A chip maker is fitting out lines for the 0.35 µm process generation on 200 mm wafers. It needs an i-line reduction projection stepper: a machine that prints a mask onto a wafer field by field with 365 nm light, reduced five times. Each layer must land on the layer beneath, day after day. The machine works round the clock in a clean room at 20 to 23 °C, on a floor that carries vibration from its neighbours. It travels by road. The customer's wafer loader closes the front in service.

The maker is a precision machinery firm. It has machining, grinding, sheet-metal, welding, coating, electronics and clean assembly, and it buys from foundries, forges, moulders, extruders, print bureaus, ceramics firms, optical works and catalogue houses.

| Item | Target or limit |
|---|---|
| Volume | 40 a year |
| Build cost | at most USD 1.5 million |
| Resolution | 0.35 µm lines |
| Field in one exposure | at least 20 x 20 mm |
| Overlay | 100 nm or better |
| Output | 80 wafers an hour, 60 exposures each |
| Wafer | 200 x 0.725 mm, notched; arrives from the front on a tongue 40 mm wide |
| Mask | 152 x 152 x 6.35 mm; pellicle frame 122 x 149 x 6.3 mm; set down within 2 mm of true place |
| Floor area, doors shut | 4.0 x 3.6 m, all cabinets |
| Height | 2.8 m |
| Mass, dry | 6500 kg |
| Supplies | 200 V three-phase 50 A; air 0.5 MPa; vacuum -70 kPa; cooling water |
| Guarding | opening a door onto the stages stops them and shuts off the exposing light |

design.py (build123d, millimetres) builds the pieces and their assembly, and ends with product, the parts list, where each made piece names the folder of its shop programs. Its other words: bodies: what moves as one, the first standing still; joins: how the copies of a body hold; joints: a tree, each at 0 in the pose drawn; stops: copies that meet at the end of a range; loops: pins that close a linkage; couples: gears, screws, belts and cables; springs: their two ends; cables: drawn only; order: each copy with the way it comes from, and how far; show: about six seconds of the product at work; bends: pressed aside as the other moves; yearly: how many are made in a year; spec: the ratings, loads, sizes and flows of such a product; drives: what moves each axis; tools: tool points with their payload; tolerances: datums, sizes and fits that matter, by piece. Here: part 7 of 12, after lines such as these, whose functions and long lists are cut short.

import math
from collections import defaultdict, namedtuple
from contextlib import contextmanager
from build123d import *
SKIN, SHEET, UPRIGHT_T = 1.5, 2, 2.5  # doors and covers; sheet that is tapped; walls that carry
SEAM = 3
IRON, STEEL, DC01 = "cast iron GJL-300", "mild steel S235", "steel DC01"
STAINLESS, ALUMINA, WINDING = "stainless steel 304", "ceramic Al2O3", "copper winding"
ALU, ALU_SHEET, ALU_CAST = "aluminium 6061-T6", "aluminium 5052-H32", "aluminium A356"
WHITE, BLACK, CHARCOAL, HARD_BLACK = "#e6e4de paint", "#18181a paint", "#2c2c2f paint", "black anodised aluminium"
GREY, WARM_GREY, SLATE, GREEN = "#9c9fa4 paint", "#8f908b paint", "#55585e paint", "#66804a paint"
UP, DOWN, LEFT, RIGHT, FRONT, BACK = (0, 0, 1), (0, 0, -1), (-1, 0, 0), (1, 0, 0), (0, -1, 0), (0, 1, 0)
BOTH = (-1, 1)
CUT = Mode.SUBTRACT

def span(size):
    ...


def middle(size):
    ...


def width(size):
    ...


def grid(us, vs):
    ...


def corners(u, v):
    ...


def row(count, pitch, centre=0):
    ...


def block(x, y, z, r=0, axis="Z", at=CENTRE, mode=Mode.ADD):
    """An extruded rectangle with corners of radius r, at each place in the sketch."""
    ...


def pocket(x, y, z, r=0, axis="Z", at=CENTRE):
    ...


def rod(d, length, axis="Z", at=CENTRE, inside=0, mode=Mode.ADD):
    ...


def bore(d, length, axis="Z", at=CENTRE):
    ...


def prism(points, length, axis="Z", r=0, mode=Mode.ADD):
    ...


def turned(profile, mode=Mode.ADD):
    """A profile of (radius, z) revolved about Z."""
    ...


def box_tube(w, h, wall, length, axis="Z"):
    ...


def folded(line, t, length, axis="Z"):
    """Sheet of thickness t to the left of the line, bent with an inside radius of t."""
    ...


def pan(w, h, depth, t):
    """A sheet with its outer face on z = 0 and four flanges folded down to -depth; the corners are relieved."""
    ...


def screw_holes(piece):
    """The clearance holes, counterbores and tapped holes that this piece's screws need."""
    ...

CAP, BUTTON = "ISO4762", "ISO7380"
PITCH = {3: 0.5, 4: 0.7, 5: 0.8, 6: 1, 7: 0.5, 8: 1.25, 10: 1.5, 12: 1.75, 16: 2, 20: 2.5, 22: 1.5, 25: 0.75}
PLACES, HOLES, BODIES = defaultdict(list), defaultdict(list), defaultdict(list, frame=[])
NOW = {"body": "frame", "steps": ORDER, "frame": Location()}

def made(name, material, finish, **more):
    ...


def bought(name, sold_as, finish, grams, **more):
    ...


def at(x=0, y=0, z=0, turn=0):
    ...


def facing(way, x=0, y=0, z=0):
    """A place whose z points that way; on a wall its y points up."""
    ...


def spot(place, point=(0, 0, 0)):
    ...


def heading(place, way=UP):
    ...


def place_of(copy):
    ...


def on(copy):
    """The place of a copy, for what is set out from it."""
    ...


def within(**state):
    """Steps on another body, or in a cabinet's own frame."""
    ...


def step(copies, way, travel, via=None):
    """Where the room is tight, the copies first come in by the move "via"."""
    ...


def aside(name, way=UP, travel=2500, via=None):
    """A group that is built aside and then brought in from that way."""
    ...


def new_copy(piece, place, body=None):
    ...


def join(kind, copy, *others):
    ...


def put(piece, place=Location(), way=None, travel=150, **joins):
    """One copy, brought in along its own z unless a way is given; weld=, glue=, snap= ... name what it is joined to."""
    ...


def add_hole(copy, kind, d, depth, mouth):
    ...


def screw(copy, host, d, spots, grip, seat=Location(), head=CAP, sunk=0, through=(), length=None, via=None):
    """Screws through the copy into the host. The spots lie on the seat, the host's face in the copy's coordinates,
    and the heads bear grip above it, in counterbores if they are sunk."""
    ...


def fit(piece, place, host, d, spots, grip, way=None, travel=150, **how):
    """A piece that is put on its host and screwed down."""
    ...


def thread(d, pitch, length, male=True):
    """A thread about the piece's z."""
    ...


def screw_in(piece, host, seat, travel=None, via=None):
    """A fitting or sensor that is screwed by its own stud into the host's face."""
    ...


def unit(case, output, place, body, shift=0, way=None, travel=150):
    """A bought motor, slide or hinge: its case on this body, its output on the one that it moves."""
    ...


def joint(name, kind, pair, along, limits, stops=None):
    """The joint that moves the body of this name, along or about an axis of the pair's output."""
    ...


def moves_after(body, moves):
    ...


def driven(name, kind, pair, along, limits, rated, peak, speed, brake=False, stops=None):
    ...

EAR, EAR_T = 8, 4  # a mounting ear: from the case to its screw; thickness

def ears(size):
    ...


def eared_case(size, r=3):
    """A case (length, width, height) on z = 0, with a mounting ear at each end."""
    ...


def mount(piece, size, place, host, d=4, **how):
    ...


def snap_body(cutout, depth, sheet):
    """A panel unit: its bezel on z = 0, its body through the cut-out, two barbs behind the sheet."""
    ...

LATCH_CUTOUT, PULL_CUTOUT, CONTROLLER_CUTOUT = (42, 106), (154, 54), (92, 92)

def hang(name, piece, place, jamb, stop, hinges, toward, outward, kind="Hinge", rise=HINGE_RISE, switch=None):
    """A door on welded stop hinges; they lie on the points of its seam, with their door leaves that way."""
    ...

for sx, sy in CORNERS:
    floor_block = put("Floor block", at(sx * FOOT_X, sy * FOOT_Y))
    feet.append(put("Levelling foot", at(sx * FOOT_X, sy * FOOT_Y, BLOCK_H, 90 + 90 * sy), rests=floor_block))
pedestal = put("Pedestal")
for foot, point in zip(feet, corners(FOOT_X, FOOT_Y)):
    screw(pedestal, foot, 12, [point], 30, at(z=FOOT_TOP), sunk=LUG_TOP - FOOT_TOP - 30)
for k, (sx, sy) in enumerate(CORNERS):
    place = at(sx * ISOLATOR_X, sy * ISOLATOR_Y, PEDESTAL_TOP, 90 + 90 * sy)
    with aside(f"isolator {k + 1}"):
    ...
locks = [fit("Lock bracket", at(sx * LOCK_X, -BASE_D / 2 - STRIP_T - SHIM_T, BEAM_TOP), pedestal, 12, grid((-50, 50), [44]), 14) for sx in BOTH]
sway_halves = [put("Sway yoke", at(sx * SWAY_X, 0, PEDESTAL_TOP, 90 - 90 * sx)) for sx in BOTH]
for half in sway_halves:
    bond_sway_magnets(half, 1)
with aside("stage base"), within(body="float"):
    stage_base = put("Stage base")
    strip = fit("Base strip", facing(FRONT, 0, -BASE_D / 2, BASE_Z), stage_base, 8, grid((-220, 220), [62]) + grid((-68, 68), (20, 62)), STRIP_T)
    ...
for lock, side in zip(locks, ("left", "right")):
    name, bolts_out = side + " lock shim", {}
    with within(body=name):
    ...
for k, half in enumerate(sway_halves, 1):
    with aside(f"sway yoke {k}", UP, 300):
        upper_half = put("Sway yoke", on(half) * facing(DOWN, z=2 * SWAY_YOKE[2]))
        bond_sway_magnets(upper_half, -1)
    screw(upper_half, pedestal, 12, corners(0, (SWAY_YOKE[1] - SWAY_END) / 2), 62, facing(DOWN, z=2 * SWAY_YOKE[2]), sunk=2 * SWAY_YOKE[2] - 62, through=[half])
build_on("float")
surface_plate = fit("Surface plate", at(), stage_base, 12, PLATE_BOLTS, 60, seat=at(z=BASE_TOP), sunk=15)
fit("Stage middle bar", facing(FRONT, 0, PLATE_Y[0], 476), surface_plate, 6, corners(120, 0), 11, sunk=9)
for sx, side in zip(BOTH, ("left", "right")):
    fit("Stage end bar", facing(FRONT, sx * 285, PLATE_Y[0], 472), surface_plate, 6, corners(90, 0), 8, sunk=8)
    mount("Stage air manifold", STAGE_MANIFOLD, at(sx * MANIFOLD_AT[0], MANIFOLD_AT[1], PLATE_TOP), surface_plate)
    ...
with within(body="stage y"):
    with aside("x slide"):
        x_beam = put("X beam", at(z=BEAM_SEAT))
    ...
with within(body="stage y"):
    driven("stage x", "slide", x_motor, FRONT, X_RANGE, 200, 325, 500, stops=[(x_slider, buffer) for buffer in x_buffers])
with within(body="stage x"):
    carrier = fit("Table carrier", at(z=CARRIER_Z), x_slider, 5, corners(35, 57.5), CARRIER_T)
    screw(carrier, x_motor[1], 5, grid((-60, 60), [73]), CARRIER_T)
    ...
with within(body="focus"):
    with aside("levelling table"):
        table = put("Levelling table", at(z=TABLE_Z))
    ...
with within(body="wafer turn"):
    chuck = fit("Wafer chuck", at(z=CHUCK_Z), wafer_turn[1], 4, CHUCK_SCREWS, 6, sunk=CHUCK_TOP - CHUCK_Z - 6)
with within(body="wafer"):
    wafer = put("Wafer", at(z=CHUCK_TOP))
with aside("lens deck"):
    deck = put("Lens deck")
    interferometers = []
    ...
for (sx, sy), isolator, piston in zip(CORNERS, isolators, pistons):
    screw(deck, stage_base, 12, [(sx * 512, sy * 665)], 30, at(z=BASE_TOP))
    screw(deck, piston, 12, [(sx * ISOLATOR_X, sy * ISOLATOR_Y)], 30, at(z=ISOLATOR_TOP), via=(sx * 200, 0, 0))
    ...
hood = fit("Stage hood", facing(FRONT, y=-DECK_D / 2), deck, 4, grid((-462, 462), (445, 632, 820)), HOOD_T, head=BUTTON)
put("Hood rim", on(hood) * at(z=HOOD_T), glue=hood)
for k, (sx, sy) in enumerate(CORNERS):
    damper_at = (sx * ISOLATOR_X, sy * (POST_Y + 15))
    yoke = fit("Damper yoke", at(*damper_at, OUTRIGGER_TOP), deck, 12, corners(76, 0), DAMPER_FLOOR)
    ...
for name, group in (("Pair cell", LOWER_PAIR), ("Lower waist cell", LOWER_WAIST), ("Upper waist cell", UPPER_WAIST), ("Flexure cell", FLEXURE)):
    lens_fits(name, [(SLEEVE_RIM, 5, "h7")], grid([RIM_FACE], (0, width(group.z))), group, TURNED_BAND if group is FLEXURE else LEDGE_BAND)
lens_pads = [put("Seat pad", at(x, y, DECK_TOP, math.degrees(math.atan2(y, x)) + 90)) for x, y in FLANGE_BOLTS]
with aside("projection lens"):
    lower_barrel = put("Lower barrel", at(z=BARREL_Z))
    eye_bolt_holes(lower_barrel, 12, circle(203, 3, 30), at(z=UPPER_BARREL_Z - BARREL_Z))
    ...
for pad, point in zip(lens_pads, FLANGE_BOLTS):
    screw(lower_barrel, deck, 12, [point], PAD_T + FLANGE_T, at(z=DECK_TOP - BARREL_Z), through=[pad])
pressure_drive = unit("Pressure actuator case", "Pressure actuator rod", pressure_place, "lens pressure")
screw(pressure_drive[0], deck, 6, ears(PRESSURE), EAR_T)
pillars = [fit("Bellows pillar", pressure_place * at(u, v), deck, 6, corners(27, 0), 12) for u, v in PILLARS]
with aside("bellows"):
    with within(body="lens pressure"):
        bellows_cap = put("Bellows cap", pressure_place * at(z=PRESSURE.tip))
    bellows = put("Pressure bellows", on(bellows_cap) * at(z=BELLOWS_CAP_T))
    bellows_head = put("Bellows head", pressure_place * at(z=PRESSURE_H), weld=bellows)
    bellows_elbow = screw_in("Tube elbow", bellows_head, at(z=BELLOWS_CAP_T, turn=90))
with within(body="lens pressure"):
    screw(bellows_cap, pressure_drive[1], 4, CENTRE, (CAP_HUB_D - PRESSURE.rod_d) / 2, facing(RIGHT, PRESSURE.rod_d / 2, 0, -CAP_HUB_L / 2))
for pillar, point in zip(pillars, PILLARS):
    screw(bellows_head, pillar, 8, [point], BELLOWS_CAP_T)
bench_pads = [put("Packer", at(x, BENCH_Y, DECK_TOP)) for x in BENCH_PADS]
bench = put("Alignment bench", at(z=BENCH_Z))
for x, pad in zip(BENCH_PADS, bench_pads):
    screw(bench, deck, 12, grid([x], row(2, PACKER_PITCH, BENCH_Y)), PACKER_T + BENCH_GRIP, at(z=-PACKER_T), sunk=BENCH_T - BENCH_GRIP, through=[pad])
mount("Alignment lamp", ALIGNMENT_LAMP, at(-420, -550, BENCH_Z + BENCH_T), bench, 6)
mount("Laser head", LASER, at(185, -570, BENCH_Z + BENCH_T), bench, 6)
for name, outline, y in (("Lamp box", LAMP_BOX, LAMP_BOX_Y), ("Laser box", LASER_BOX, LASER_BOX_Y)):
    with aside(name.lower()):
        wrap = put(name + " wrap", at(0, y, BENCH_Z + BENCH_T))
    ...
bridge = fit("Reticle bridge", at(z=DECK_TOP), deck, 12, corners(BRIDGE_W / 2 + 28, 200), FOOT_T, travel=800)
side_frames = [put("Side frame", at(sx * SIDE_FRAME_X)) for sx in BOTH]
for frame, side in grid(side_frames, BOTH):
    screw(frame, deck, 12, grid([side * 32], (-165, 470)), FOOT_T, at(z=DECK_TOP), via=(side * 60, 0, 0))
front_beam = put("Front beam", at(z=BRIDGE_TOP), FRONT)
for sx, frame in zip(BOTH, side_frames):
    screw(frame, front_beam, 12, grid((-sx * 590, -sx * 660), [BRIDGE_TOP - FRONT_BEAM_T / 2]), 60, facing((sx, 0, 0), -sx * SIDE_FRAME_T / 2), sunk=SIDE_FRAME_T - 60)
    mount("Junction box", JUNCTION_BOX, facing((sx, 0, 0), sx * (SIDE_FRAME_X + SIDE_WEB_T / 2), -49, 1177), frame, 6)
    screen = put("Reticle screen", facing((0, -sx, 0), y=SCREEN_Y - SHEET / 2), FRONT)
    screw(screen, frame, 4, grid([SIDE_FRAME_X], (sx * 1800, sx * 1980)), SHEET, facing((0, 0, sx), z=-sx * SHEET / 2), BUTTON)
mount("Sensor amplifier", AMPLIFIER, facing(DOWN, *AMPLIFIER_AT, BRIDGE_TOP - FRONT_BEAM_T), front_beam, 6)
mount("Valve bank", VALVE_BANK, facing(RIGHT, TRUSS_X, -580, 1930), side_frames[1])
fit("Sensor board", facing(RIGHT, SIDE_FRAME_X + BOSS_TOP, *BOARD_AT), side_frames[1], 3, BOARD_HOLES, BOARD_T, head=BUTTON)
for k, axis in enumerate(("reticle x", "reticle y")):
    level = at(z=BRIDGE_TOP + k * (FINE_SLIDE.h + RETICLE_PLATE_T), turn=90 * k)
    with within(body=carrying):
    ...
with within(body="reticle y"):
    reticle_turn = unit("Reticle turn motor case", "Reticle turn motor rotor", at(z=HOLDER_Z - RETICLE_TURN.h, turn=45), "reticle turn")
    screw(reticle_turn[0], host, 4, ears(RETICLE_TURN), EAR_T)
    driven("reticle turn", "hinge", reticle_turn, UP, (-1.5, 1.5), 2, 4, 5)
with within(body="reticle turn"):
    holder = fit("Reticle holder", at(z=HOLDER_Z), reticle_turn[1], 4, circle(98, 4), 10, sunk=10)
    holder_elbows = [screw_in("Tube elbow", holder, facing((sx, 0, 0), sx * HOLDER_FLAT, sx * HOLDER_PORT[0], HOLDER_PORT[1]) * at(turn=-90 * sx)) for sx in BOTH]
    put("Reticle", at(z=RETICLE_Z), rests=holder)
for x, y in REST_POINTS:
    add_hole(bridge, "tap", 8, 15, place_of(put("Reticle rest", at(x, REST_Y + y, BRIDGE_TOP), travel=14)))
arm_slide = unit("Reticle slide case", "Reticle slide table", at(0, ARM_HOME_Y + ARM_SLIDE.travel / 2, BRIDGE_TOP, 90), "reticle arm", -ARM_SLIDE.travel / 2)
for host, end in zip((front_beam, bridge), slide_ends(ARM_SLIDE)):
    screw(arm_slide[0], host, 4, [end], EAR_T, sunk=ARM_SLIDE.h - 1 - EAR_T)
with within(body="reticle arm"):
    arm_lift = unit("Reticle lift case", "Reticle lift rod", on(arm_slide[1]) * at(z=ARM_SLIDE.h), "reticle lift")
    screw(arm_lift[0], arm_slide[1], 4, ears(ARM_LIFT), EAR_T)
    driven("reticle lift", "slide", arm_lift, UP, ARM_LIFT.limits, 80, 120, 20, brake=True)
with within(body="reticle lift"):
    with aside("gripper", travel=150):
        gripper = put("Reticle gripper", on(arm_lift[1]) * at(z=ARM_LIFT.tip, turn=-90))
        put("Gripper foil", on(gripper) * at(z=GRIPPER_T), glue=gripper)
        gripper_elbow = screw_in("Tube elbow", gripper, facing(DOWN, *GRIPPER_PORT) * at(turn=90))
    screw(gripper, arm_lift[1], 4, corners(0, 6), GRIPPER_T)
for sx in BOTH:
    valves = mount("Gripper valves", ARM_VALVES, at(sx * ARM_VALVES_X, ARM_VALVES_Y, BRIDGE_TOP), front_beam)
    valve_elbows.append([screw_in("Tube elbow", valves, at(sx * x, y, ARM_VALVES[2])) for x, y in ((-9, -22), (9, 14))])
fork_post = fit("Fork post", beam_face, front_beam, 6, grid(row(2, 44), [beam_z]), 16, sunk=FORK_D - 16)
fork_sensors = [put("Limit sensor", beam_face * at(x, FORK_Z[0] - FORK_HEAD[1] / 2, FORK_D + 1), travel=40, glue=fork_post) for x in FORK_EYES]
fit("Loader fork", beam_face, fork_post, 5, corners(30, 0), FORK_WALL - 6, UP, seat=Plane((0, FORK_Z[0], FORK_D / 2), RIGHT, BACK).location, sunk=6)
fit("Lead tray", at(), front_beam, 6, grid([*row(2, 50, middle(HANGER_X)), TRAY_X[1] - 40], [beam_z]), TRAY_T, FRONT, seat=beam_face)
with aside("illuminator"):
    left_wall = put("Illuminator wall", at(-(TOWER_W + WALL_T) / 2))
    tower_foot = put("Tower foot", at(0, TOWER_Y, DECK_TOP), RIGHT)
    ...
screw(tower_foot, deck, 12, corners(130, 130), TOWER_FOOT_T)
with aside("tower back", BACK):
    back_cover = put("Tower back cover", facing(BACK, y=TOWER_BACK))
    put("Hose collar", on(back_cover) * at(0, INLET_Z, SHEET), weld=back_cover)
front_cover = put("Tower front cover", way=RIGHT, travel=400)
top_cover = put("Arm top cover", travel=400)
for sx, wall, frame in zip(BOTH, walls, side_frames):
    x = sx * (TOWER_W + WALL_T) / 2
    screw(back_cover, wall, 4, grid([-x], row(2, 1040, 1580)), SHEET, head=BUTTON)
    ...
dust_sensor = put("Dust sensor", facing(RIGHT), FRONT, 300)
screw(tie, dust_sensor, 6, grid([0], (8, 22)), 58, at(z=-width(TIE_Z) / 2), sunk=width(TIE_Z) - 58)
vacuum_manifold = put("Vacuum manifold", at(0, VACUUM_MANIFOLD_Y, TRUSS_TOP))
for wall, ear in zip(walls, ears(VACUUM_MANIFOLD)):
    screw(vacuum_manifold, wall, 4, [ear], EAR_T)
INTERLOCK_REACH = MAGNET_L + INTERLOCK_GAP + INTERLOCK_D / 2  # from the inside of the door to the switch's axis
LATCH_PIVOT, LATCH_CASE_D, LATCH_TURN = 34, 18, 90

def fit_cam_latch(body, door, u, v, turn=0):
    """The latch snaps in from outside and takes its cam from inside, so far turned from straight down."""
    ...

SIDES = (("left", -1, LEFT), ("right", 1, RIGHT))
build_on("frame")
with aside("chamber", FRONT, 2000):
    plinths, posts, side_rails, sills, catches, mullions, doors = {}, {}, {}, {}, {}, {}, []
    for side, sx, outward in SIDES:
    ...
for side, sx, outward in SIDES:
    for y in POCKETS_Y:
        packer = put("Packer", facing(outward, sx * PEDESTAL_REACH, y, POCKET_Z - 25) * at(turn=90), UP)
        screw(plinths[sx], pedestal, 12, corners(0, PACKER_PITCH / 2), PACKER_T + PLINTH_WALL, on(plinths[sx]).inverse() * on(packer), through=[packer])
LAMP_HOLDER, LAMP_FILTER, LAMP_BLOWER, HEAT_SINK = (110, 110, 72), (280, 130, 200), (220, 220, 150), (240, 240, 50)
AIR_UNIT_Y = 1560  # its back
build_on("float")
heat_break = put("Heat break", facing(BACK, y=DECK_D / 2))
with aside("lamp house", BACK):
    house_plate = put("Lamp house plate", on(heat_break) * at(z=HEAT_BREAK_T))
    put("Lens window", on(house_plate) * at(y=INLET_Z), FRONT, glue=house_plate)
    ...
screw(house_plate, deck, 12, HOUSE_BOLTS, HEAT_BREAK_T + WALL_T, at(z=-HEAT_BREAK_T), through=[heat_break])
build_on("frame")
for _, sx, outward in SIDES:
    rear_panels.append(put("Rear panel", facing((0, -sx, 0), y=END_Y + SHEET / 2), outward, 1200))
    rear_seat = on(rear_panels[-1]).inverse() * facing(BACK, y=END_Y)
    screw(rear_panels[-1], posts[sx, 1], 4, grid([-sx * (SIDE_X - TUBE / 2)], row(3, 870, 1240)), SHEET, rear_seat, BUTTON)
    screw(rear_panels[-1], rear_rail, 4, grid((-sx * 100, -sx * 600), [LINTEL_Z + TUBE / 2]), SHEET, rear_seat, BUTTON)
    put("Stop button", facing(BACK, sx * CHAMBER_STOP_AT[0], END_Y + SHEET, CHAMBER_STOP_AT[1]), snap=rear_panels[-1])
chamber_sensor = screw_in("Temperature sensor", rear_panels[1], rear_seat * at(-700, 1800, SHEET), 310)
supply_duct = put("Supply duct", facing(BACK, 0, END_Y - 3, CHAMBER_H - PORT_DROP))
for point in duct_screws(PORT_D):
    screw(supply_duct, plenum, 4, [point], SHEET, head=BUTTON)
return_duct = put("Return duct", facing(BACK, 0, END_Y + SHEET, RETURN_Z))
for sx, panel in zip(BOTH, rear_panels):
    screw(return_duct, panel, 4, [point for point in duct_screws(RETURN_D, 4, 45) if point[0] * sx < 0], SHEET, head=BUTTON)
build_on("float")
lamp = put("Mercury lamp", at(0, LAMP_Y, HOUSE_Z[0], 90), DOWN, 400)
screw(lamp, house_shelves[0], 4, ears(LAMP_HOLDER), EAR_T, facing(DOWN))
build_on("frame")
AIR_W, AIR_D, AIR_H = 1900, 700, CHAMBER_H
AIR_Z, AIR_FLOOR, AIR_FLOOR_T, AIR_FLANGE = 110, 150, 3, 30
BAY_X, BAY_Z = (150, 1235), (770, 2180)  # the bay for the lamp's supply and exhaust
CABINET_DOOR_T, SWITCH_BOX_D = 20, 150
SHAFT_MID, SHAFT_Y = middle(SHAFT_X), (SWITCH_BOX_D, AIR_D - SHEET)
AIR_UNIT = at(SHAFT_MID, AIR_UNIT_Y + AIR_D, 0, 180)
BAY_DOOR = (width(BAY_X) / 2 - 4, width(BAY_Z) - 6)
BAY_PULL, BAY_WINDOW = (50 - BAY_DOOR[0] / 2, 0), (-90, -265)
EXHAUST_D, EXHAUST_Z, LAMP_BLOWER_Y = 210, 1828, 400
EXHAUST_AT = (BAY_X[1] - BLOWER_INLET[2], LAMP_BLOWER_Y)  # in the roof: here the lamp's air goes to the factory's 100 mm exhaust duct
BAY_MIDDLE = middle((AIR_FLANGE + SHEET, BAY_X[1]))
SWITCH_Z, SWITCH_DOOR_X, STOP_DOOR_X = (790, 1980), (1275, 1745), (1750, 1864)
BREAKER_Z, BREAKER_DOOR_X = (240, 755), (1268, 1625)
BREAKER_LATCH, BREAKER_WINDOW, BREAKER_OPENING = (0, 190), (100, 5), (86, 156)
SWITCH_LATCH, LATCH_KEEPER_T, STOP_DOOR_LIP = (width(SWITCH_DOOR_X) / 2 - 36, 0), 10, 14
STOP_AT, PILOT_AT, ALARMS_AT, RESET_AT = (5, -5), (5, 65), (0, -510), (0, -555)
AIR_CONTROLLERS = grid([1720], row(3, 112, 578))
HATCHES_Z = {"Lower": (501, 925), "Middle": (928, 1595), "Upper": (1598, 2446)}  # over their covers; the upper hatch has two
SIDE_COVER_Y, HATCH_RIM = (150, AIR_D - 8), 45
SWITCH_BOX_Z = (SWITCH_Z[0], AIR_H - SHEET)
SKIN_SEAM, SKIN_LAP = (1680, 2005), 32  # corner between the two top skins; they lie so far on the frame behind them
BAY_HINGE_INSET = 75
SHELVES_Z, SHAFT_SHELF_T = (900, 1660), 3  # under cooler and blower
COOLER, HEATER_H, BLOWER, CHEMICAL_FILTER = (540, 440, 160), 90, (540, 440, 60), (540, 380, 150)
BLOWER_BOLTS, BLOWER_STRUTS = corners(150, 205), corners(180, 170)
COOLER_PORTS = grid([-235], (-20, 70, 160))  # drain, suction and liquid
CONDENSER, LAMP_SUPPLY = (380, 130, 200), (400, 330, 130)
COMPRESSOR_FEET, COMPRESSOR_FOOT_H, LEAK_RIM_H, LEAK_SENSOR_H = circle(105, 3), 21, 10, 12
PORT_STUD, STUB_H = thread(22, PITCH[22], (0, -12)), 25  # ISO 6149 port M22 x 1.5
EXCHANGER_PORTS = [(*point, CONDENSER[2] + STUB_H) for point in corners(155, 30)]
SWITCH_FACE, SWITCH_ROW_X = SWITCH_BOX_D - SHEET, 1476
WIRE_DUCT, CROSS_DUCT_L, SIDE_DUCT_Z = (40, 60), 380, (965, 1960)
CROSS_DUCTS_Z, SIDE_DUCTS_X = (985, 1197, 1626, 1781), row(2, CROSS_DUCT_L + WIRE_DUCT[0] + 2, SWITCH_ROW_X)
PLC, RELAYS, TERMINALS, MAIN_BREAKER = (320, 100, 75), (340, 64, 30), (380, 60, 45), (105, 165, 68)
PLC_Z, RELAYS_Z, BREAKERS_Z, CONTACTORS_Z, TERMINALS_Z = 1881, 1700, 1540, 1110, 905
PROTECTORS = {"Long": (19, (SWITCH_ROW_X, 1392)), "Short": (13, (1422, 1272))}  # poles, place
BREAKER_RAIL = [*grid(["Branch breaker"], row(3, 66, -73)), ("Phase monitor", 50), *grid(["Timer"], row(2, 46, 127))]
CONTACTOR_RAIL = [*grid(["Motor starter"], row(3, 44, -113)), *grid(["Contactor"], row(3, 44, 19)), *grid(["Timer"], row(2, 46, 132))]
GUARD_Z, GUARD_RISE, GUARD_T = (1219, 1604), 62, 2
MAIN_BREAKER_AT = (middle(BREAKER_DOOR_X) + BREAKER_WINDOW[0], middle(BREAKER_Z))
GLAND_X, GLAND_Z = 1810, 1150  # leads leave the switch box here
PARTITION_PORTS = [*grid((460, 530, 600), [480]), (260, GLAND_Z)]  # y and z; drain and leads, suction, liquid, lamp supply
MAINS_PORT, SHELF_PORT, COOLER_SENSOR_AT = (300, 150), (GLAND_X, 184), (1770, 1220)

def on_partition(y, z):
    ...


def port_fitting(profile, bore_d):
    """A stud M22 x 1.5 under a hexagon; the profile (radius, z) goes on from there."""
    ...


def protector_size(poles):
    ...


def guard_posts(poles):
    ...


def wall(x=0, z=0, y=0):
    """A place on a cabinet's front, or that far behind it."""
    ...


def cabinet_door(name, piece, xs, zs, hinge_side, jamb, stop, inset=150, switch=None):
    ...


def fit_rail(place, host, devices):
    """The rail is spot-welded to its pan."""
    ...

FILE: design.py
def fit_refrigerator(bed, floor, compressor_place, condenser_place, way):
    """Compressor and water-cooled condenser, lifted in over the leak rim. Gives both, and the condenser's water valve."""
    lift, via = LEAK_RIM_H + 5, tuple(700 * v for v in way)
    compressor = new_copy("Compressor", NOW["frame"] * compressor_place)
    step([compressor], UP, lift, via)
    for u, v in COMPRESSOR_FEET:
        screw(compressor, bed, 8, [(u, v)], COMPRESSOR_FOOT_H, length=30, via=heading(compressor_place, (math.copysign(110, u) - u, 0, 0)))
    with aside(f"condenser {len(PLACES['Compressor'])}", UP, lift, via):
        condenser = put("Heat exchanger", condenser_place)
        water_valve = screw_in("Water valve", condenser, at(*EXCHANGER_PORTS[2]))
    screw(condenser, floor, 6, ears(CONDENSER), EAR_T, via=(0, 0, lift))
    return compressor, condenser, water_valve


with within(frame=AIR_UNIT), aside("air conditioner", FRONT):
    air_floor = put("Air unit floor", at(AIR_W / 2, AIR_D / 2, AIR_FLOOR))
    for point in corners(AIR_W / 2 - 70, AIR_D / 2 - 50):
        put("Cabinet foot", on(air_floor) * at(*point, -AIR_FLOOR), DOWN, weld=air_floor)
    air_rim = put("Air unit leak rim", at(z=AIR_FLOOR), weld=air_floor)
    level = middle((AIR_FLOOR, AIR_H - SHEET))
    left_side = put("Air unit left side", facing(LEFT, SHEET, AIR_D / 2, level), weld=air_floor)
    partition = put("Air unit partition", facing(LEFT, BAY_X[1], AIR_D / 2, level), UP, weld=air_floor)
    put("Hose tray", weld=[air_floor, partition])
    bay_floor = put("Bay pan", at(BAY_MIDDLE, AIR_D / 2, BAY_Z[0]), FRONT, 800, weld=partition)
    put("Exhaust sleeve", facing(RIGHT, SHEET + UPRIGHT_T, AIR_D / 2, EXHAUST_Z), weld=left_side)
    bay_wall = put("Bay wall", facing(RIGHT, BAY_X[0], AIR_D / 2, middle(BAY_Z)), weld=bay_floor)
    bay_ceiling = put("Bay pan", facing(DOWN, BAY_MIDDLE, AIR_D / 2, BAY_Z[1]), FRONT, 800, weld=[partition, bay_wall])
    bay_stop = put("Bay door stop", at(middle(BAY_X), CABINET_DOOR_T + SKIN + 5, BAY_Z[0]), weld=bay_floor)
    shaft_shelves = [put("Shaft shelf", at(SHAFT_MID, middle(SHAFT_Y), z), RIGHT, weld=partition) for z in SHELVES_Z]
    switch_box, breaker_box = [put(name, facing(BACK, SHAFT_MID, SWITCH_BOX_D, middle(zs)), RIGHT, weld=partition) for name, zs in (("Switch box", SWITCH_BOX_Z), ("Breaker box", BREAKER_Z))]
    join("weld", switch_box, *shaft_shelves)
    put("Latch keeper", at(SWITCH_DOOR_X[1] + SEAM, 0, middle(SWITCH_Z) + LATCH_PIVOT), FRONT, weld=switch_box)
    right_side = put("Air unit right side", facing(RIGHT, AIR_W - SHEET, AIR_D / 2, level), weld=[air_floor, switch_box, breaker_box, *shaft_shelves])
    air_roof = put("Air unit roof", at(AIR_W / 2, AIR_D / 2, AIR_H - SHEET), weld=[left_side, partition, right_side, switch_box])
    for way, z in ((DOWN, AIR_H - SHEET), (UP, AIR_H)):
        put("Hose collar", facing(way, *EXHAUST_AT, z), glue=air_roof)
    for port in PARTITION_PORTS:
        put("Grommet", on(partition) * at(*on_partition(*port)), travel=20, snap=partition)
    for box, z in ((switch_box, GLAND_Z), (breaker_box, middle(BREAKER_Z))):
        put("Grommet", wall(GLAND_X, z, SWITCH_FACE), snap=box)

    cooler = new_copy("Cooling coil", place_of(shaft_shelves[0]))
    step([cooler], UP, STUB_H + 5, (0, 700, 0))
    screw(cooler, shaft_shelves[0], 4, ears(COOLER), EAR_T)
    air_expansion = screw_in("Expansion valve", cooler, facing(DOWN, *COOLER_PORTS[2]), 100)
    blower = unit("Blower housing", "Blower wheel", on(shaft_shelves[1]), "blower", way=BACK, travel=700)
    screw(shaft_shelves[1], blower[0], 8, BLOWER_BOLTS, SHAFT_SHELF_T, facing(DOWN), via=(0, 0, -40))
    driven("blower", "hinge", blower, UP, None, 2.5, 5, 17000)
    mount("Chemical filter", CHEMICAL_FILTER, on(shaft_shelves[1]) * facing(DOWN, z=-SHAFT_SHELF_T), shaft_shelves[1], travel=60, via=(0, 0, -40))
    air_refrigerator = fit_refrigerator(air_rim, air_floor, at(400, 380, AIR_FLOOR + LEAK_RIM_H), at(860, 590, AIR_FLOOR), BACK)
    air_leak_sensor = put("Leak sensor", at(1120, 510, AIR_FLOOR), glue=air_floor)
    lamp_blower = fit("Lamp blower", facing(LEFT, BAY_X[1], LAMP_BLOWER_Y, EXHAUST_Z) * at(turn=90), partition, 4, corners(LAMP_BLOWER[0] / 2 + EAR, 70)[::3], EAR_T)
    switch_interlock, breaker_interlock = [screw_in("Door interlock", box, on(box).inverse() * at(x, SKIN + INTERLOCK_REACH, z + SHEET))
                                           for box, x, z in ((switch_box, SWITCH_DOOR_X[1] - 25, SWITCH_Z[0]), (breaker_box, BREAKER_DOOR_X[0] + 25, BREAKER_Z[0]))]
    bay_catch = put("Door catch", wall(middle(BAY_X), BAY_Z[0] + 13, CABINET_DOOR_T + SKIN), glue=bay_stop)
    mount("Lamp supply", LAMP_SUPPLY, at(480, 260, BAY_Z[0]), bay_floor)
    main_breaker = mount("Main breaker", MAIN_BREAKER, wall(*MAIN_BREAKER_AT, SWITCH_FACE), breaker_box)
    for x in SIDE_DUCTS_X:
        side_duct = new_copy("Side duct", AIR_UNIT * wall(x, middle(SIDE_DUCT_Z), SWITCH_FACE) * at(turn=90))
        step([side_duct], heading(place_of(side_duct)), 70, (25, 0, 0))
        join("glue", side_duct, switch_box)
    for name, size, z in (("Logic controller", PLC, PLC_Z), ("Relay row", RELAYS, RELAYS_Z), ("Terminal row", TERMINALS, TERMINALS_Z)):
        mount(name, size, wall(SWITCH_ROW_X, z, SWITCH_FACE), switch_box)
    for devices, z in ((BREAKER_RAIL, BREAKERS_Z), (CONTACTOR_RAIL, CONTACTORS_Z)):
        fit_rail(wall(SWITCH_ROW_X, z, SWITCH_FACE), switch_box, devices)
    protectors = [mount(name + " protector row", protector_size(poles), wall(*point, SWITCH_FACE), switch_box) for name, (poles, point) in PROTECTORS.items()]
    for z in CROSS_DUCTS_Z:
        put("Cross duct", wall(SWITCH_ROW_X, z, SWITCH_FACE), glue=switch_box)
    cooler_sensor = screw_in("Temperature sensor", switch_box, on(switch_box).inverse() * wall(*COOLER_SENSOR_AT, SWITCH_FACE), 310)
    guard = put("Finger guard", wall(y=SWITCH_FACE - GUARD_RISE))
    for host, (poles, (x, z)), first in zip(protectors, PROTECTORS.values(), (1, 0)):
        screw(guard, host, 4, [(x + u, z + v) for u, v in guard_posts(poles)[first::2]], GUARD_T, head=BUTTON)

    left_x, partition_x, right_x = SHEET + 17, BAY_X[1] + 17, AIR_W - SHEET - 17
    skin_screws = {"Upper front skin": [(left_side, grid([left_x], row(3, 780, 1610))), (bay_ceiling, grid(row(3, 560, 630), [BAY_Z[1] + 17]))],
                   "Lower front skin": [(bay_floor, grid((140, 400, 575, 1190), [BAY_Z[0] - 17])), (air_floor, grid((225, 400, 575, 1190), [AIR_Z + 17])), (left_side, [(left_x, 630)])],
                   "Switch front skin": [(partition, grid([partition_x], (200, 772, 1992))), (right_side, grid([right_x], (300, 525, 750, 1385, 1992)))]}
    with aside("switch front", DOWN, 25, (0, -200, 0)):
        switch_skin = put("Switch front skin", wall(y=SHEET))
        stop_door = cabinet_door("stop door", "Stop door", STOP_DOOR_X, SWITCH_Z, 1, switch_skin, switch_box, 180)
        switch_door = cabinet_door("switch door", "Switch door", SWITCH_DOOR_X, SWITCH_Z, -1, switch_skin, switch_box, 180, switch_interlock)
        breaker_door = cabinet_door("breaker door", "Breaker door", BREAKER_DOOR_X, BREAKER_Z, 1, switch_skin, breaker_box, 90, breaker_interlock)
        fit_cam_latch("switch door", switch_door, *SWITCH_LATCH, 90)
        fit_cam_latch("breaker door", breaker_door, *BREAKER_LATCH, 180)
        moves_after("stop door", {"switch door latch": LATCH_TURN, "switch door": 90})
    skins = [*[put(name, wall(y=SHEET)) for name in ("Upper front skin", "Lower front skin")], switch_skin]
    for skin, rows in zip(skins, skin_screws.values()):
        for host, points in rows:
            screw(skin, host, 4, points, SHEET, head=BUTTON)
    sill_z, head_z = SKIN_SEAM[1] + 12, AIR_H - 50
    for name, upright, on_upright, on_frame in (("Top", partition, grid([partition_x], (2230, head_z)), grid(row(3, 150, 1460), [sill_z]) + grid([SKIN_SEAM[0] - 14], (2070, 2230, head_z))),
                                                ("Vented", right_side, [(right_x, head_z)], [*grid((1730, 1835), [sill_z]), (SKIN_SEAM[0] + 16, head_z)])):
        top_skin = fit(name + " front skin", wall(), switch_skin, 4, on_frame, SHEET, head=BUTTON)
        screw(top_skin, upright, 4, on_upright, 2 * SHEET, at(z=-SHEET), BUTTON, through=[switch_skin])
    shaft_back = put("Shaft back skin", facing(BACK, y=AIR_D - SHEET), weld=[partition, right_side, air_roof, *shaft_shelves])
    bay_back = put("Bay back skin", on(shaft_back))
    for host, z in ((air_floor, AIR_Z + 17), (bay_ceiling, BAY_Z[1] + 17)):
        screw(bay_back, host, 4, grid((-70, -1190), [z]), SHEET, head=BUTTON)
    low, high = HATCHES_Z["Upper"]
    seam = (low + high) / 2
    for name, heights, turn in (("Flanged", HATCHES_Z["Lower"], 180), ("Middle", HATCHES_Z["Middle"], 0), ("Flanged", (low, seam), 0), ("Flanged", (seam, high), 180)):
        place = facing(RIGHT, AIR_W - SHEET, middle(SIDE_COVER_Y), middle(heights)) * at(turn=turn)
        u, v = width(SIDE_COVER_Y) / 2 - 20, width(heights) / 2 - 20
        between = grid((-u, u), [20]) + corners(0, v) if name == "Middle" else [(0, -v)]
        fit(name + " side cover", place, right_side, 4, corners(u, v) + between, SHEET, head=BUTTON)
    bay_doors = [cabinet_door(f"{side} bay door", f"{side.capitalize()} bay door", span((edge - sx * 1.5, edge - sx * (1.5 + BAY_DOOR[0]))), BAY_Z, sx, jamb, bay_catch, BAY_HINGE_INSET)
                 for (side, sx, _), edge, jamb in zip(SIDES, BAY_X, (skins[0], switch_skin))]
    with within(body="right bay door"):
        put("Door pull", on(bay_doors[1]) * at(*BAY_PULL), snap=bay_doors[1])
    with within(body="left bay door"):
        put("Bay window", on(bay_doors[0]) * at(*BAY_WINDOW), glue=bay_doors[0])
    with within(body="stop door"):
        for name, point in (("Stop button", STOP_AT), ("Pilot lamp", PILOT_AT), ("Alarm lamps", ALARMS_AT), ("Reset button", RESET_AT)):
            put(name, on(stop_door) * at(*point), snap=stop_door)
    for point in AIR_CONTROLLERS:
        put("Temperature controller", wall(*point), snap=skins[2])

# ---------------------------------------------------------------- coolant unit

COOL_W, COOL_D, COOL_H = 700, 650, 1950
COOLANT_UNIT = at(2340, AIR_UNIT_Y + AIR_D, 0, 180)
CASTOR_H, SHELL_Z, SHELL_LIP, FLOOR_T = 80, 55, 20, 10
FLOOR_TOP = CASTOR_H + FLOOR_T
COOL_DOORS = {"lower": (430, 1150), "middle": (1155, 1745), "top": (1750, COOL_H)}
COOL_DOOR_W = COOL_W / 2 - 2
HANDLE_X, HANDLE_PITCH, HANDLE_PEG = 66, 96, 8
CONTROLLER_Z, GAUGE_Z, INSTRUMENT_X = (870, 1000), 705, 545
INSTRUMENT_PANEL_X = (420, COOL_W - SHELL_LIP - 2)
VALVES = {"water in": (140, 175), "water out": (212, 125), "tank fill": (250, 135), "tank drain": (358, 125), "pump drain": (415, 135),
          "lens supply": (520, 125), "lens return": (560, 135), "motor supply": (612, 165), "motor return": (650, 175)}
VALVE, VALVE_STEM, VALVE_L, VALVE_PANEL_T = "ball valve M22 x 1.5, stainless", 32, 62, 10
UNION_AXIS, UNION_DROP = 15, 28  # from a valve's mouth to the outlet of its union
COOL_WINDOW, COOL_VENT = ((35, 110), (125, 318)), ((160, 670), (298, 388))
MESH_PITCH, MESH_RIM = 10, 10
COOL_LEAD_PORT, COOL_SLOT_Y = (560, 450), 590  # in the floor and in the shelves
TANK_W, TANK_WALL, TANK_HIGH, TANK_END_T, TANK_AT = 300, 5, 500, 6, (260, 230)  # 35 l to the middle of the gauge
TANK_FITTINGS = {"Tank heater": (0, 0), "Temperature sensor": (-90, 90), "Hose nipple": (90, 90)}
TANK_VENT = (90, -90)  # it is filled here too
NIPPLE_L, GAUGE_RISE = 40, 345
PUMP, PUMP_INLET, PUMP_OUTLET, FILTER_L = (260, 140, 30), (-155, 0, 95), (-100, 0, 175), 230
COOL_SHELVES_Z, COOL_RAIL_Z = (620, 1280), 1820  # the switchgear is above all that is wet
COOL_RAIL = [("Branch breaker", -110), *grid(["Motor starter"], row(2, 44, -30)), ("Contactor", 36)]


@bought("Castor", "swivel castor 60 mm with brake and M12 stem, 1.5 kN", "black plastic", 450, threads=thread(12, PITCH[12], (0, -FLOOR_T)))
def make_castor():
    with BuildPart() as p:
        turned([(0, -FLOOR_T), (6, -FLOOR_T), (6, 0), (24, 0), (28, 6), (28, 18), (0, 18)])
        for side in BOTH:
            prism([(-20, 18), (20, 18), (9, 58), (-9, 58)], (15 * side, 19 * side), "X")
        rod(60, 30, "X", [(0, CASTOR_H - 30)])
    return p.part


def cabinet_shell(w, d, h):
    """Right side and back in one, with a lip behind the doors."""
    folded([(w - SHELL_LIP, CABINET_DOOR_T), (w, CABINET_DOOR_T), (w, d), (SHELL_LIP, d)], SHEET, (SHELL_Z, h))


def cabinet_side(d, h):
    folded([(SHELL_LIP, d), (0, d), (0, CABINET_DOOR_T), (SHELL_LIP, CABINET_DOOR_T)], SHEET, (SHELL_Z, h))


def cabinet_shelf(w, d, t=SHEET):
    pan(w - 2 * SHEET, d - CABINET_DOOR_T - 2 * SHEET, 25, t)


def cabinet_floor(w, d):
    block(w - 2 * SHEET, d - CABINET_DOOR_T - 2 * SHEET, (-FLOOR_T, 0), r=5)


def cabinet(name, w, d, h, insides):
    """Shell and side with the floor on four castors; the insides (piece, place), the last of which is the roof, are lowered in and welded."""
    shell = put(name + " shell")
    walls = [put(name + " side", way=LEFT, weld=shell), shell]
    floor = put(name + " floor", cabinet_level(w, d, FLOOR_TOP), DOWN, weld=walls)
    for point in corners(w / 2 - 55, d / 2 - 70):
        screw_in("Castor", floor, facing(DOWN, *point, -FLOOR_T))
    return *walls, floor, *[put(piece, place, UP, h, weld=walls) for piece, place in insides]


def cabinet_level(w, d, z):
    return at(w / 2, (d + CABINET_DOOR_T) / 2, z)


def fit_catch(host, x, z):
    """On the front flange of the shelf at that height."""
    put("Door catch", wall(x, z - 15, CABINET_DOOR_T + SHEET), glue=host)


def side_hinges(w, sx, zs):
    """Two hinges on the side of a door; a low one takes a single hinge."""
    inset = 120
    heights = (zs[0] + inset, zs[1] - inset) if width(zs) > 3 * inset else [middle(zs)]
    return [(w * (sx > 0), CABINET_DOOR_T + 1, z) for z in heights]


def coolant_door(level, hand=1):
    pan(COOL_DOOR_W, width(COOL_DOORS[level]), CABINET_DOOR_T, SHEET)
    pocket(HANDLE_PEG, HANDLE_PEG, 10, at=grid([hand * ((COOL_W - COOL_DOOR_W) / 2 - HANDLE_X)], span(HANDLE_PITCH)))


@made("Coolant unit shell", DC01, WHITE)
def make_coolant_unit_shell():
    # Right side and back.
    with BuildPart() as p:
        cabinet_shell(COOL_W, COOL_D, COOL_H)
        screw_holes("Coolant unit shell")
    return p.part


@made("Coolant unit side", DC01, WHITE)
def make_coolant_unit_side():
    # The left one.
    with BuildPart() as p:
        cabinet_side(COOL_D, COOL_H)
        screw_holes("Coolant unit side")
    return p.part


@made("Coolant unit shelf", DC01, WHITE)
def make_coolant_unit_shelf():
    # Pipes and leads pass through its slot; as the roof, it lets the warm air out
    with BuildPart() as p:
        cabinet_shelf(COOL_W, COOL_D, AIR_FLOOR_T)
        pocket(300, 50, 10, r=20, at=[(0, COOL_SLOT_Y - (COOL_D + CABINET_DOOR_T) / 2)])
        screw_holes("Coolant unit shelf")
    return p.part


@made("Coolant unit floor", STEEL, WHITE)
def make_coolant_unit_floor():
    # Base plate, tapped for castors and refrigerator
    with BuildPart() as p:
        cabinet_floor(COOL_W, COOL_D)
        bore(40, (-FLOOR_T, 0), at=[spot(cabinet_level(COOL_W, COOL_D, 0).inverse(), (*COOL_LEAD_PORT, 0))[:2]])
        screw_holes("Coolant unit floor")
    return p.part

@made("Coolant unit leak rim", STEEL, WHITE)
def make_coolant_unit_leak_rim():
    # Seal-welded on the floor, which it makes a tray
    (x, y), (near, far) = COOL_LEAD_PORT, (CABINET_DOOR_T + 16, COOL_D - 6)
    left, right, rim = 68, COOL_W - 68, 12
    with BuildPart() as p:
        for inset, mode in ((0, Mode.ADD), (rim, CUT)):
            port = [(right - inset, y - 28 - inset), (x - 28 - inset, y - 28 - inset), (x - 28 - inset, y + 28 + inset), (right - inset, y + 28 + inset)]
            prism([(left + inset, near + inset), (right - inset, near + inset), *port, (right - inset, far - inset), (left + inset, far - inset)], (0, LEAK_RIM_H), r=5, mode=mode)
    return p.part


@made("Top coolant door", DC01, WHITE)
def make_top_coolant_door():
    # The same left and right, turned round.
    with BuildPart() as p:
        coolant_door("top")
    return p.part


@made("Middle coolant door", DC01, WHITE)
def make_middle_coolant_door():
    # The same left and right, turned round.
    with BuildPart() as p:
        coolant_door("middle")
    return p.part


@made("Level door", DC01, WHITE)
def make_level_door():
    # The tank's level shows through its slot.
    with BuildPart() as p:
        coolant_door("lower")
        pocket(30, 110, 10, r=3, at=[(86, 250)])
    return p.part


@made("Instrument door", DC01, WHITE)
def make_instrument_door():
    # With windows for controllers and gauges.
    with BuildPart() as p:
        coolant_door("lower", -1)
        pocket(240, 256, 10, r=3, at=[(19, middle(CONTROLLER_Z) - middle(COOL_DOORS["lower"]))])
        pocket(180, 80, 10, r=3, at=[(19, GAUGE_Z - middle(COOL_DOORS["lower"]))])
    return p.part


def snap_peg(side, sheet, u, v):
    """A split square peg under z = 0 whose two barbs catch behind the sheet."""
    half, tip = side / 2 - 0.1, -sheet - 4
    for hand in BOTH:
        prism([(u + hand * x, z) for x, z in ((half - 1.6, 0), (half, 0), (half, -sheet), (half + 0.5, -sheet), (half - 0.6, tip), (half - 1.6, tip))[::hand]], (v - half, v + half), "Y")


@bought("Bow handle", "snap-in bow handle 96 mm", "black plastic", 30, material="PA6")
def make_bow_handle():
    # One on each door of coolant unit and rack.
    with BuildPart() as p:
        block(12, HANDLE_PITCH + 14, (0, 28), r=3)
        pocket(12, HANDLE_PITCH - 14, (-10, 20), 6, "X")
        for v in span(HANDLE_PITCH):
            snap_peg(HANDLE_PEG, SHEET, 0, v)
    return p.part


@made("Instrument panel", DC01, WHITE)
def make_instrument_panel():
    # Screwed to both shelves behind the instrument door; it comes off for pump and filter.
    with BuildPart() as p:
        block(INSTRUMENT_PANEL_X, (COOL_SHELVES_Z[0] - 25, COOL_SHELVES_Z[1] - 5), (-SHEET, 0), r=3)
        pocket(*CONTROLLER_CUTOUT, 10, at=grid(row(2, 112, INSTRUMENT_X), CONTROLLER_Z))
        pocket(40, 40, 10, at=grid(row(2, 84, INSTRUMENT_X), [GAUGE_Z]))
        screw_holes("Instrument panel")
    return p.part


@bought("Pressure gauge", "panel pressure gauge 60 mm, 0 to 1 MPa, snap-in", "white plastic", 120, material="ABS")
def make_pressure_gauge():
    # Supply and return.
    with BuildPart() as p:
        snap_body((40, 40), 30, SHEET)
        rod(64, (2, 12))
        bore(56, (10, 12))
    return p.part


@made("Valve panel", ALU_SHEET, WHITE)
def make_valve_panel():
    # A bulkhead under the doors: the valves are screwed into it, below the vent and beside the cable window.
    with BuildPart() as p:
        block((0, COOL_W), (SHELL_Z, COOL_DOORS["lower"][0] - SEAM), (0, VALVE_PANEL_T))
        pocket(*COOL_WINDOW, (0, VALVE_PANEL_T), r=4)
        pocket(*COOL_VENT, (0, VALVE_PANEL_T), r=2)
        screw_holes("Valve panel")
    return p.part


@bought("Vent mesh", "woven wire screen in a self-adhesive frame 520 x 110", "#4d4f5e paint", 150, material=STAINLESS)
def make_vent_mesh():
    w, h = map(width, COOL_VENT)
    with BuildPart() as p:
        block(w + MESH_RIM, h + 2 * MESH_RIM, (-1, 0))
        pocket(MESH_PITCH / 2, MESH_PITCH / 2, (-1, 0), at=grid(row(w // MESH_PITCH, MESH_PITCH), row(h // MESH_PITCH, MESH_PITCH)))
    return p.part


@bought("Ball valve", VALVE, "stainless steel", 350, material=STAINLESS, threads=PORT_STUD)
def make_ball_valve():
    # Coolant and factory water; the hose inside goes on its tail.
    with BuildPart() as p:
        port_fitting([(14, 12), (14, 15), (17, 18), (17, 46), (14, 48), (14, VALVE_L)], 14)
        rod(18, (-NIPPLE_L, 0), inside=14)
        rod(14, (14, 24), "Y", [(0, VALVE_STEM)])
        bore(22.2, (-11.1, 11.1), "Y", [(0, VALVE_STEM)])
        bore(8.1, (0, 24), "Y", [(0, VALVE_STEM)])
        screw_holes("Ball valve")
    return p.part


@bought("Valve lever", VALVE, "#d9532a plastic", 40)
def make_valve_lever():
    with BuildPart() as p:
        rod(22, 22, "Y")
        bore(14, 22, "X")
        rod(8, (11, 25), "Y")
        block((-70, 8), (24.5, 29), 14, 2, "Y")
    return p.part


@bought("Port flange", "flange adapter M22 x 1.5 with a 70 x 96 plate", "#a9a8a2 paint", 650, material=STAINLESS, threads=PORT_STUD)
def make_port_flange():
    # The factory's water line is bolted to it.
    with BuildPart() as p:
        turned([(7, -12), (11, -12), (11, 0), (14, 0), (14, 14), (24, 28), (24, 52), (21, 52), (21, 30), (7, 14)])
        with BuildSketch(Plane.XY.offset(44)):
            RectangleRounded(70, 96, 4)
            Circle(21, mode=CUT)
        extrude(amount=8)
        bore(9, (44, 52), at=corners(24, 37))
    return p.part


@bought("Hose union", "swivel elbow union M22 x 1.5 for an 18 mm hose, PVDF", "white plastic", 45, material="PVDF", threads=PORT_STUD)
def make_hose_union():
    # It is screwed into a valve's mouth, and its outlet points down.
    end = 2 * UNION_AXIS
    with BuildPart() as p:
        turned([(0, -12), (11, -12), (11, 0), (16, 0), (16, end - 2), (14, end), (0, end)])
        rod(24, (-UNION_DROP, 0), "Y", [(0, UNION_AXIS)])
        bore(12, (-12, UNION_AXIS + 4))
        bore(18, (-UNION_DROP, 0), "Y", [(0, UNION_AXIS)])
    return p.part


@made("Tank wall", STAINLESS, "stainless steel")
def make_tank_wall():
    # A length of square tube
    with BuildPart() as p:
        box_tube(TANK_W, TANK_W, TANK_WALL, (0, TANK_HIGH))
        screw_holes("Tank wall")
    return p.part


@made("Tank bottom", STAINLESS, "stainless steel")
def make_tank_bottom():
    # It stands out left and right for two screws, after which the tank slides out for service
    with BuildPart() as p:
        block(TANK_W + 50, TANK_W + 10, (0, TANK_END_T), r=8)
        screw_holes("Tank bottom")
    return p.part


@made("Tank lid", STAINLESS, "stainless steel")
def make_tank_lid():
    # Tapped for heater, sensor, filler and return
    with BuildPart() as p:
        block(TANK_W + 10, TANK_W + 10, (0, TANK_END_T), r=8)
        screw_holes("Tank lid")
    return p.part


@bought("Tank heater", "screw-in immersion heater 200 V 1 kW with thermostat and thermal fuse, M22 x 1.5", "stainless steel", 700, threads=PORT_STUD)
def make_tank_heater():
    # Trims the coolant to 23 degrees
    with BuildPart() as p:
        port_fitting([(11, 16), (28, 16), (28, 60)], 0)
        rod(16, (-440, 0))
    return p.part


@bought("Hose nipple", "hose nipple 18 mm, M22 x 1.5, brass", "brass", 75, threads=PORT_STUD)
def make_hose_nipple():
    # On the two drains, and as the tank's outlet, return and vent.
    with BuildPart() as p:
        port_fitting([(8, 12), (8, 30), (9, 30), (8, NIPPLE_L)], 13)
    return p.part


@bought("Level gauge", "vented elbow level gauge 140 mm with float and low-level switch 24 V, M10", "clear", 90, threads=thread(10, PITCH[10], (0, -8)))
def make_level_gauge():
    # Shows through the door's slot; its switch stops pump and heater when the tank runs low.
    with BuildPart() as p:
        rod(10, (-8, 0), inside=5)
        block(22, 22, (0, 36), r=3)
        rod(16, (0, 140), "Y", [(0, 24)])
    return p.part


@bought("Coolant pump", "magnet drive pump 200 V 400 W, 10 l/min at 0.3 MPa, with cartridge filter 5 um", SLATE, 12400)
def make_coolant_pump():
    # Feeds motors and lens
    with BuildPart() as p:
        eared_case(PUMP)
        block((-40, 100), 80, (0, 60))
        for d, length in ((124, (-50, 130)), (90, (-80, -50)), (126, (-125, -75)), (18, (PUMP_INLET[0], -125))):
            rod(d, length, "X", [PUMP_INLET[1:]])
        rod(32, (PUMP_INLET[2], PUMP_OUTLET[2]), at=[PUMP_OUTLET[:2]])
        for d, (low, high) in ((18, (0, FILTER_L)), (80, (25, 195)), (88, (170, 195))):
            rod(d, (PUMP_OUTLET[2] + low, PUMP_OUTLET[2] + high), at=[PUMP_OUTLET[:2]])
        block((10, 80), 70, (PUMP_INLET[2], 185), r=6)
        screw_holes("Coolant pump")
    return p.part


with within(frame=COOLANT_UNIT), aside("coolant unit", FRONT):
    insides = [("Coolant unit shelf", cabinet_level(COOL_W, COOL_D, z)) for z in (*COOL_SHELVES_Z, COOL_H)]
    left_wall, shell, floor, tank_shelf, top_shelf, coolant_roof = cabinet("Coolant unit", COOL_W, COOL_D, COOL_H, insides)
    jambs = dict(zip(BOTH, (left_wall, shell)))
    put("Coolant unit leak rim", at(z=FLOOR_TOP), FRONT, 700, weld=floor)
    coolant_leak_sensor = put("Leak sensor", at(450, 380, FLOOR_TOP), glue=floor)
    coolant_interlocks = {sx: screw_in("Door interlock", coolant_roof, on(coolant_roof).inverse() * facing(DOWN, COOL_W / 2 + sx * 100, SHEET + INTERLOCK_REACH, COOL_H - AIR_FLOOR_T), 60) for sx in BOTH}
    for level_shelf, z in zip((tank_shelf, top_shelf, coolant_roof), (*COOL_SHELVES_Z, COOL_H)):
        fit_catch(level_shelf, COOL_W / 2, z)
    coolant_refrigerator = fit_refrigerator(floor, floor, at(250, 450, FLOOR_TOP), at(400, 250, FLOOR_TOP), FRONT)
    with aside("tank", FRONT, 700):
        tank_bottom = put("Tank bottom", at(*TANK_AT, COOL_SHELVES_Z[0]))
        tank_wall = put("Tank wall", on(tank_bottom) * at(z=TANK_END_T), weld=tank_bottom)
        tank_lid = put("Tank lid", on(tank_wall) * at(z=TANK_HIGH), weld=tank_wall)
        tank_fittings = {name: screw_in(name, tank_lid, at(*point, TANK_END_T), TANK_HIGH) for name, point in TANK_FITTINGS.items()}
        screw_in("Hose nipple", tank_lid, at(*TANK_VENT, TANK_END_T))
        tank_outlet = screw_in("Hose nipple", tank_wall, facing(RIGHT, TANK_W / 2, -70, 30))
        level_gauge = screw_in("Level gauge", tank_wall, facing(FRONT, 0, -TANK_W / 2, GAUGE_RISE))
    screw(tank_bottom, tank_shelf, 6, corners(TANK_W / 2 + 14, 0), TANK_END_T, via=(0, 0, 80))
    pump = mount("Coolant pump", PUMP, on(tank_shelf) * at(200, 60, turn=90), tank_shelf, 6, way=FRONT, travel=700, via=(100, 0, 0))
    evaporator = mount("Heat exchanger", CONDENSER, on(top_shelf) * at(0, 105), top_shelf, 6, way=FRONT, travel=700)
    coolant_expansion = screw_in("Expansion valve", evaporator, at(*EXCHANGER_PORTS[2]))
    fit_rail(wall(COOL_W / 2, COOL_RAIL_Z, COOL_D - SHEET), shell, COOL_RAIL)
    instruments = put("Instrument panel", wall(y=CABINET_DOOR_T))
    for level_shelf, z in zip((tank_shelf, top_shelf), COOL_SHELVES_Z):
        screw(instruments, level_shelf, 4, grid(row(2, 200, INSTRUMENT_X), [z - 16]), SHEET, at(z=-SHEET), BUTTON)
    with aside("valve panel", FRONT):
        valve_panel = put("Valve panel", wall(y=CABINET_DOOR_T))
        put("Vent mesh", on(valve_panel) * at(*map(middle, COOL_VENT)), BACK, glue=valve_panel)
        valve_bodies = {}
        for name, point in VALVES.items():
            place = place_of(valve_panel) * at(*point, VALVE_PANEL_T)
            valve = [new_copy("Ball valve", place), new_copy("Valve lever", place * at(z=VALVE_STEM), name + " valve")]
            step(valve, heading(place), 100)
            add_hole(valve_panel, "tap", PORT_STUD[0]["d"], VALVE_PANEL_T + 3, place)
            joint(name + " valve", "hinge", valve, BACK, (0, 90))
            valve_bodies[name] = valve[0]
        for name, valve_body in valve_bodies.items():
            screw_in("Port flange" if name == "water in" else "Hose nipple" if "drain" in name else "Hose union", valve_body, at(z=VALVE_L))
    for sx, jamb in jambs.items():
        screw(valve_panel, jamb, 4, grid([COOL_W / 2 + sx * (COOL_W / 2 - 12)], (105, 205, 245, 405)), VALVE_PANEL_T)
    for level, zs in COOL_DOORS.items():
        for side, sx, outward in SIDES:
            name = f"{level} {side} coolant door"
            piece = ("Level door" if sx < 0 else "Instrument door") if level == "lower" else f"{level.capitalize()} coolant door"
            place = wall(COOL_W / 2 + sx * (COOL_W - COOL_DOOR_W) / 2, middle(zs)) * at(turn=180 * (sx > 0 and level != "lower"))
            door = hang(name, piece, place, jambs[sx], jambs[sx], side_hinges(COOL_W, sx, zs), FRONT, outward, switch=coolant_interlocks[sx] if level == "top" else None)
            with within(body=name):
                put("Bow handle", wall(COOL_W / 2 + sx * HANDLE_X, middle(zs)), snap=door)
    for name, points in (("Temperature controller", grid(row(2, 112, INSTRUMENT_X), CONTROLLER_Z)), ("Pressure gauge", grid(row(2, 84, INSTRUMENT_X), [GAUGE_Z]))):
        for point in points:
            put(name, on(instruments) * at(*point), snap=instruments)

# ---------------------------------------------------------------- control rack

RACK_W, RACK_D, RACK_H = 520, 550, 1550
CONTROL_RACK = at(1780, 900)
RACK_PORT = (430, 200)  # y and z of the cable entry
SUPPLY_SHELF_Z, CAGE_SHELF_Z, RACK_HANDLE = 740, 1100, (60 - RACK_W / 2, 100)
CAGE_W, CAGE_H, CAGE_HEADER, CAGE_Y, CAGE_LIP, CAGE_FOOT = 142, 295, 42, 80, 18, 22
CAGES_X = row(3, CAGE_W + 2, RACK_W / 2)
LEDGE_Y, LEDGE_TABS = (CAGE_Y - 30, 400), ((4 - RACK_W / 2, -152), (-24, 68), (186, RACK_W / 2 - 4))
CARD, CARD_PITCH, CARD_PLUGS = (220, 233.35), 20.32, row(2, 133.35)  # double Eurocard, IEC 60297, with two plugs to IEC 60603-2
CARD_SLOTS, CARD_PLAY = row(6, CARD_PITCH, -14), 0.5
COUNTER_SLOT = 1  # it has a third plug, in the middle, for the interferometers' many leads
SOCKET_X, FIELD_PLUG_X = 6.2, 15  # from a card to its sockets, and to the plug of its field wiring behind the backplane
PLUG_HOLE, PLUG_HOLE_X, PLUG_EARS, SOCKET_EARS = 2.85, CARD[0] / 2 - 2.76, span(48.26), span(50)  # IEC 60603-2, half size C
D_SUB_HOLE_X, D_SUB_EARS, ENCODER_PLUG_Y, CONSOLE_PLUG_Y = 4.94 - CARD[0] / 2, {9: 25, 15: 33.3}, 71, 66  # IEC 60807-3
JACK_HOLE_X, JACK_PEGS, JACKS_Y = 7.4 - CARD[0] / 2, span(11.43), (7, -13)  # RJ45
GUIDE_T, GUIDE_GROOVE, GUIDE_PEG, GUIDE_PEGS = 8, 2, 8, corners(0, 78)
CARD_MID = SHEET + GUIDE_T - GUIDE_GROOVE + CARD[1] / 2
HANGER_Z, BACKPLANE_Y = 2 * CARD_MID - SHEET + CARD_PLAY, CARD[0] + 12.5
GUIDE_AT = (middle((CARD_SLOTS[0], CARD_SLOTS[-1])), CARD[0] / 2)
BACKPLANE = (CAGE_W - 2 * SHEET - 2, (3 - CARD_MID, HANGER_Z + CAGE_LIP - CARD_MID))
BACKPLANE_HOLES = grid((-50, 50), (11 - CARD_MID, HANGER_Z + 11 - CARD_MID))
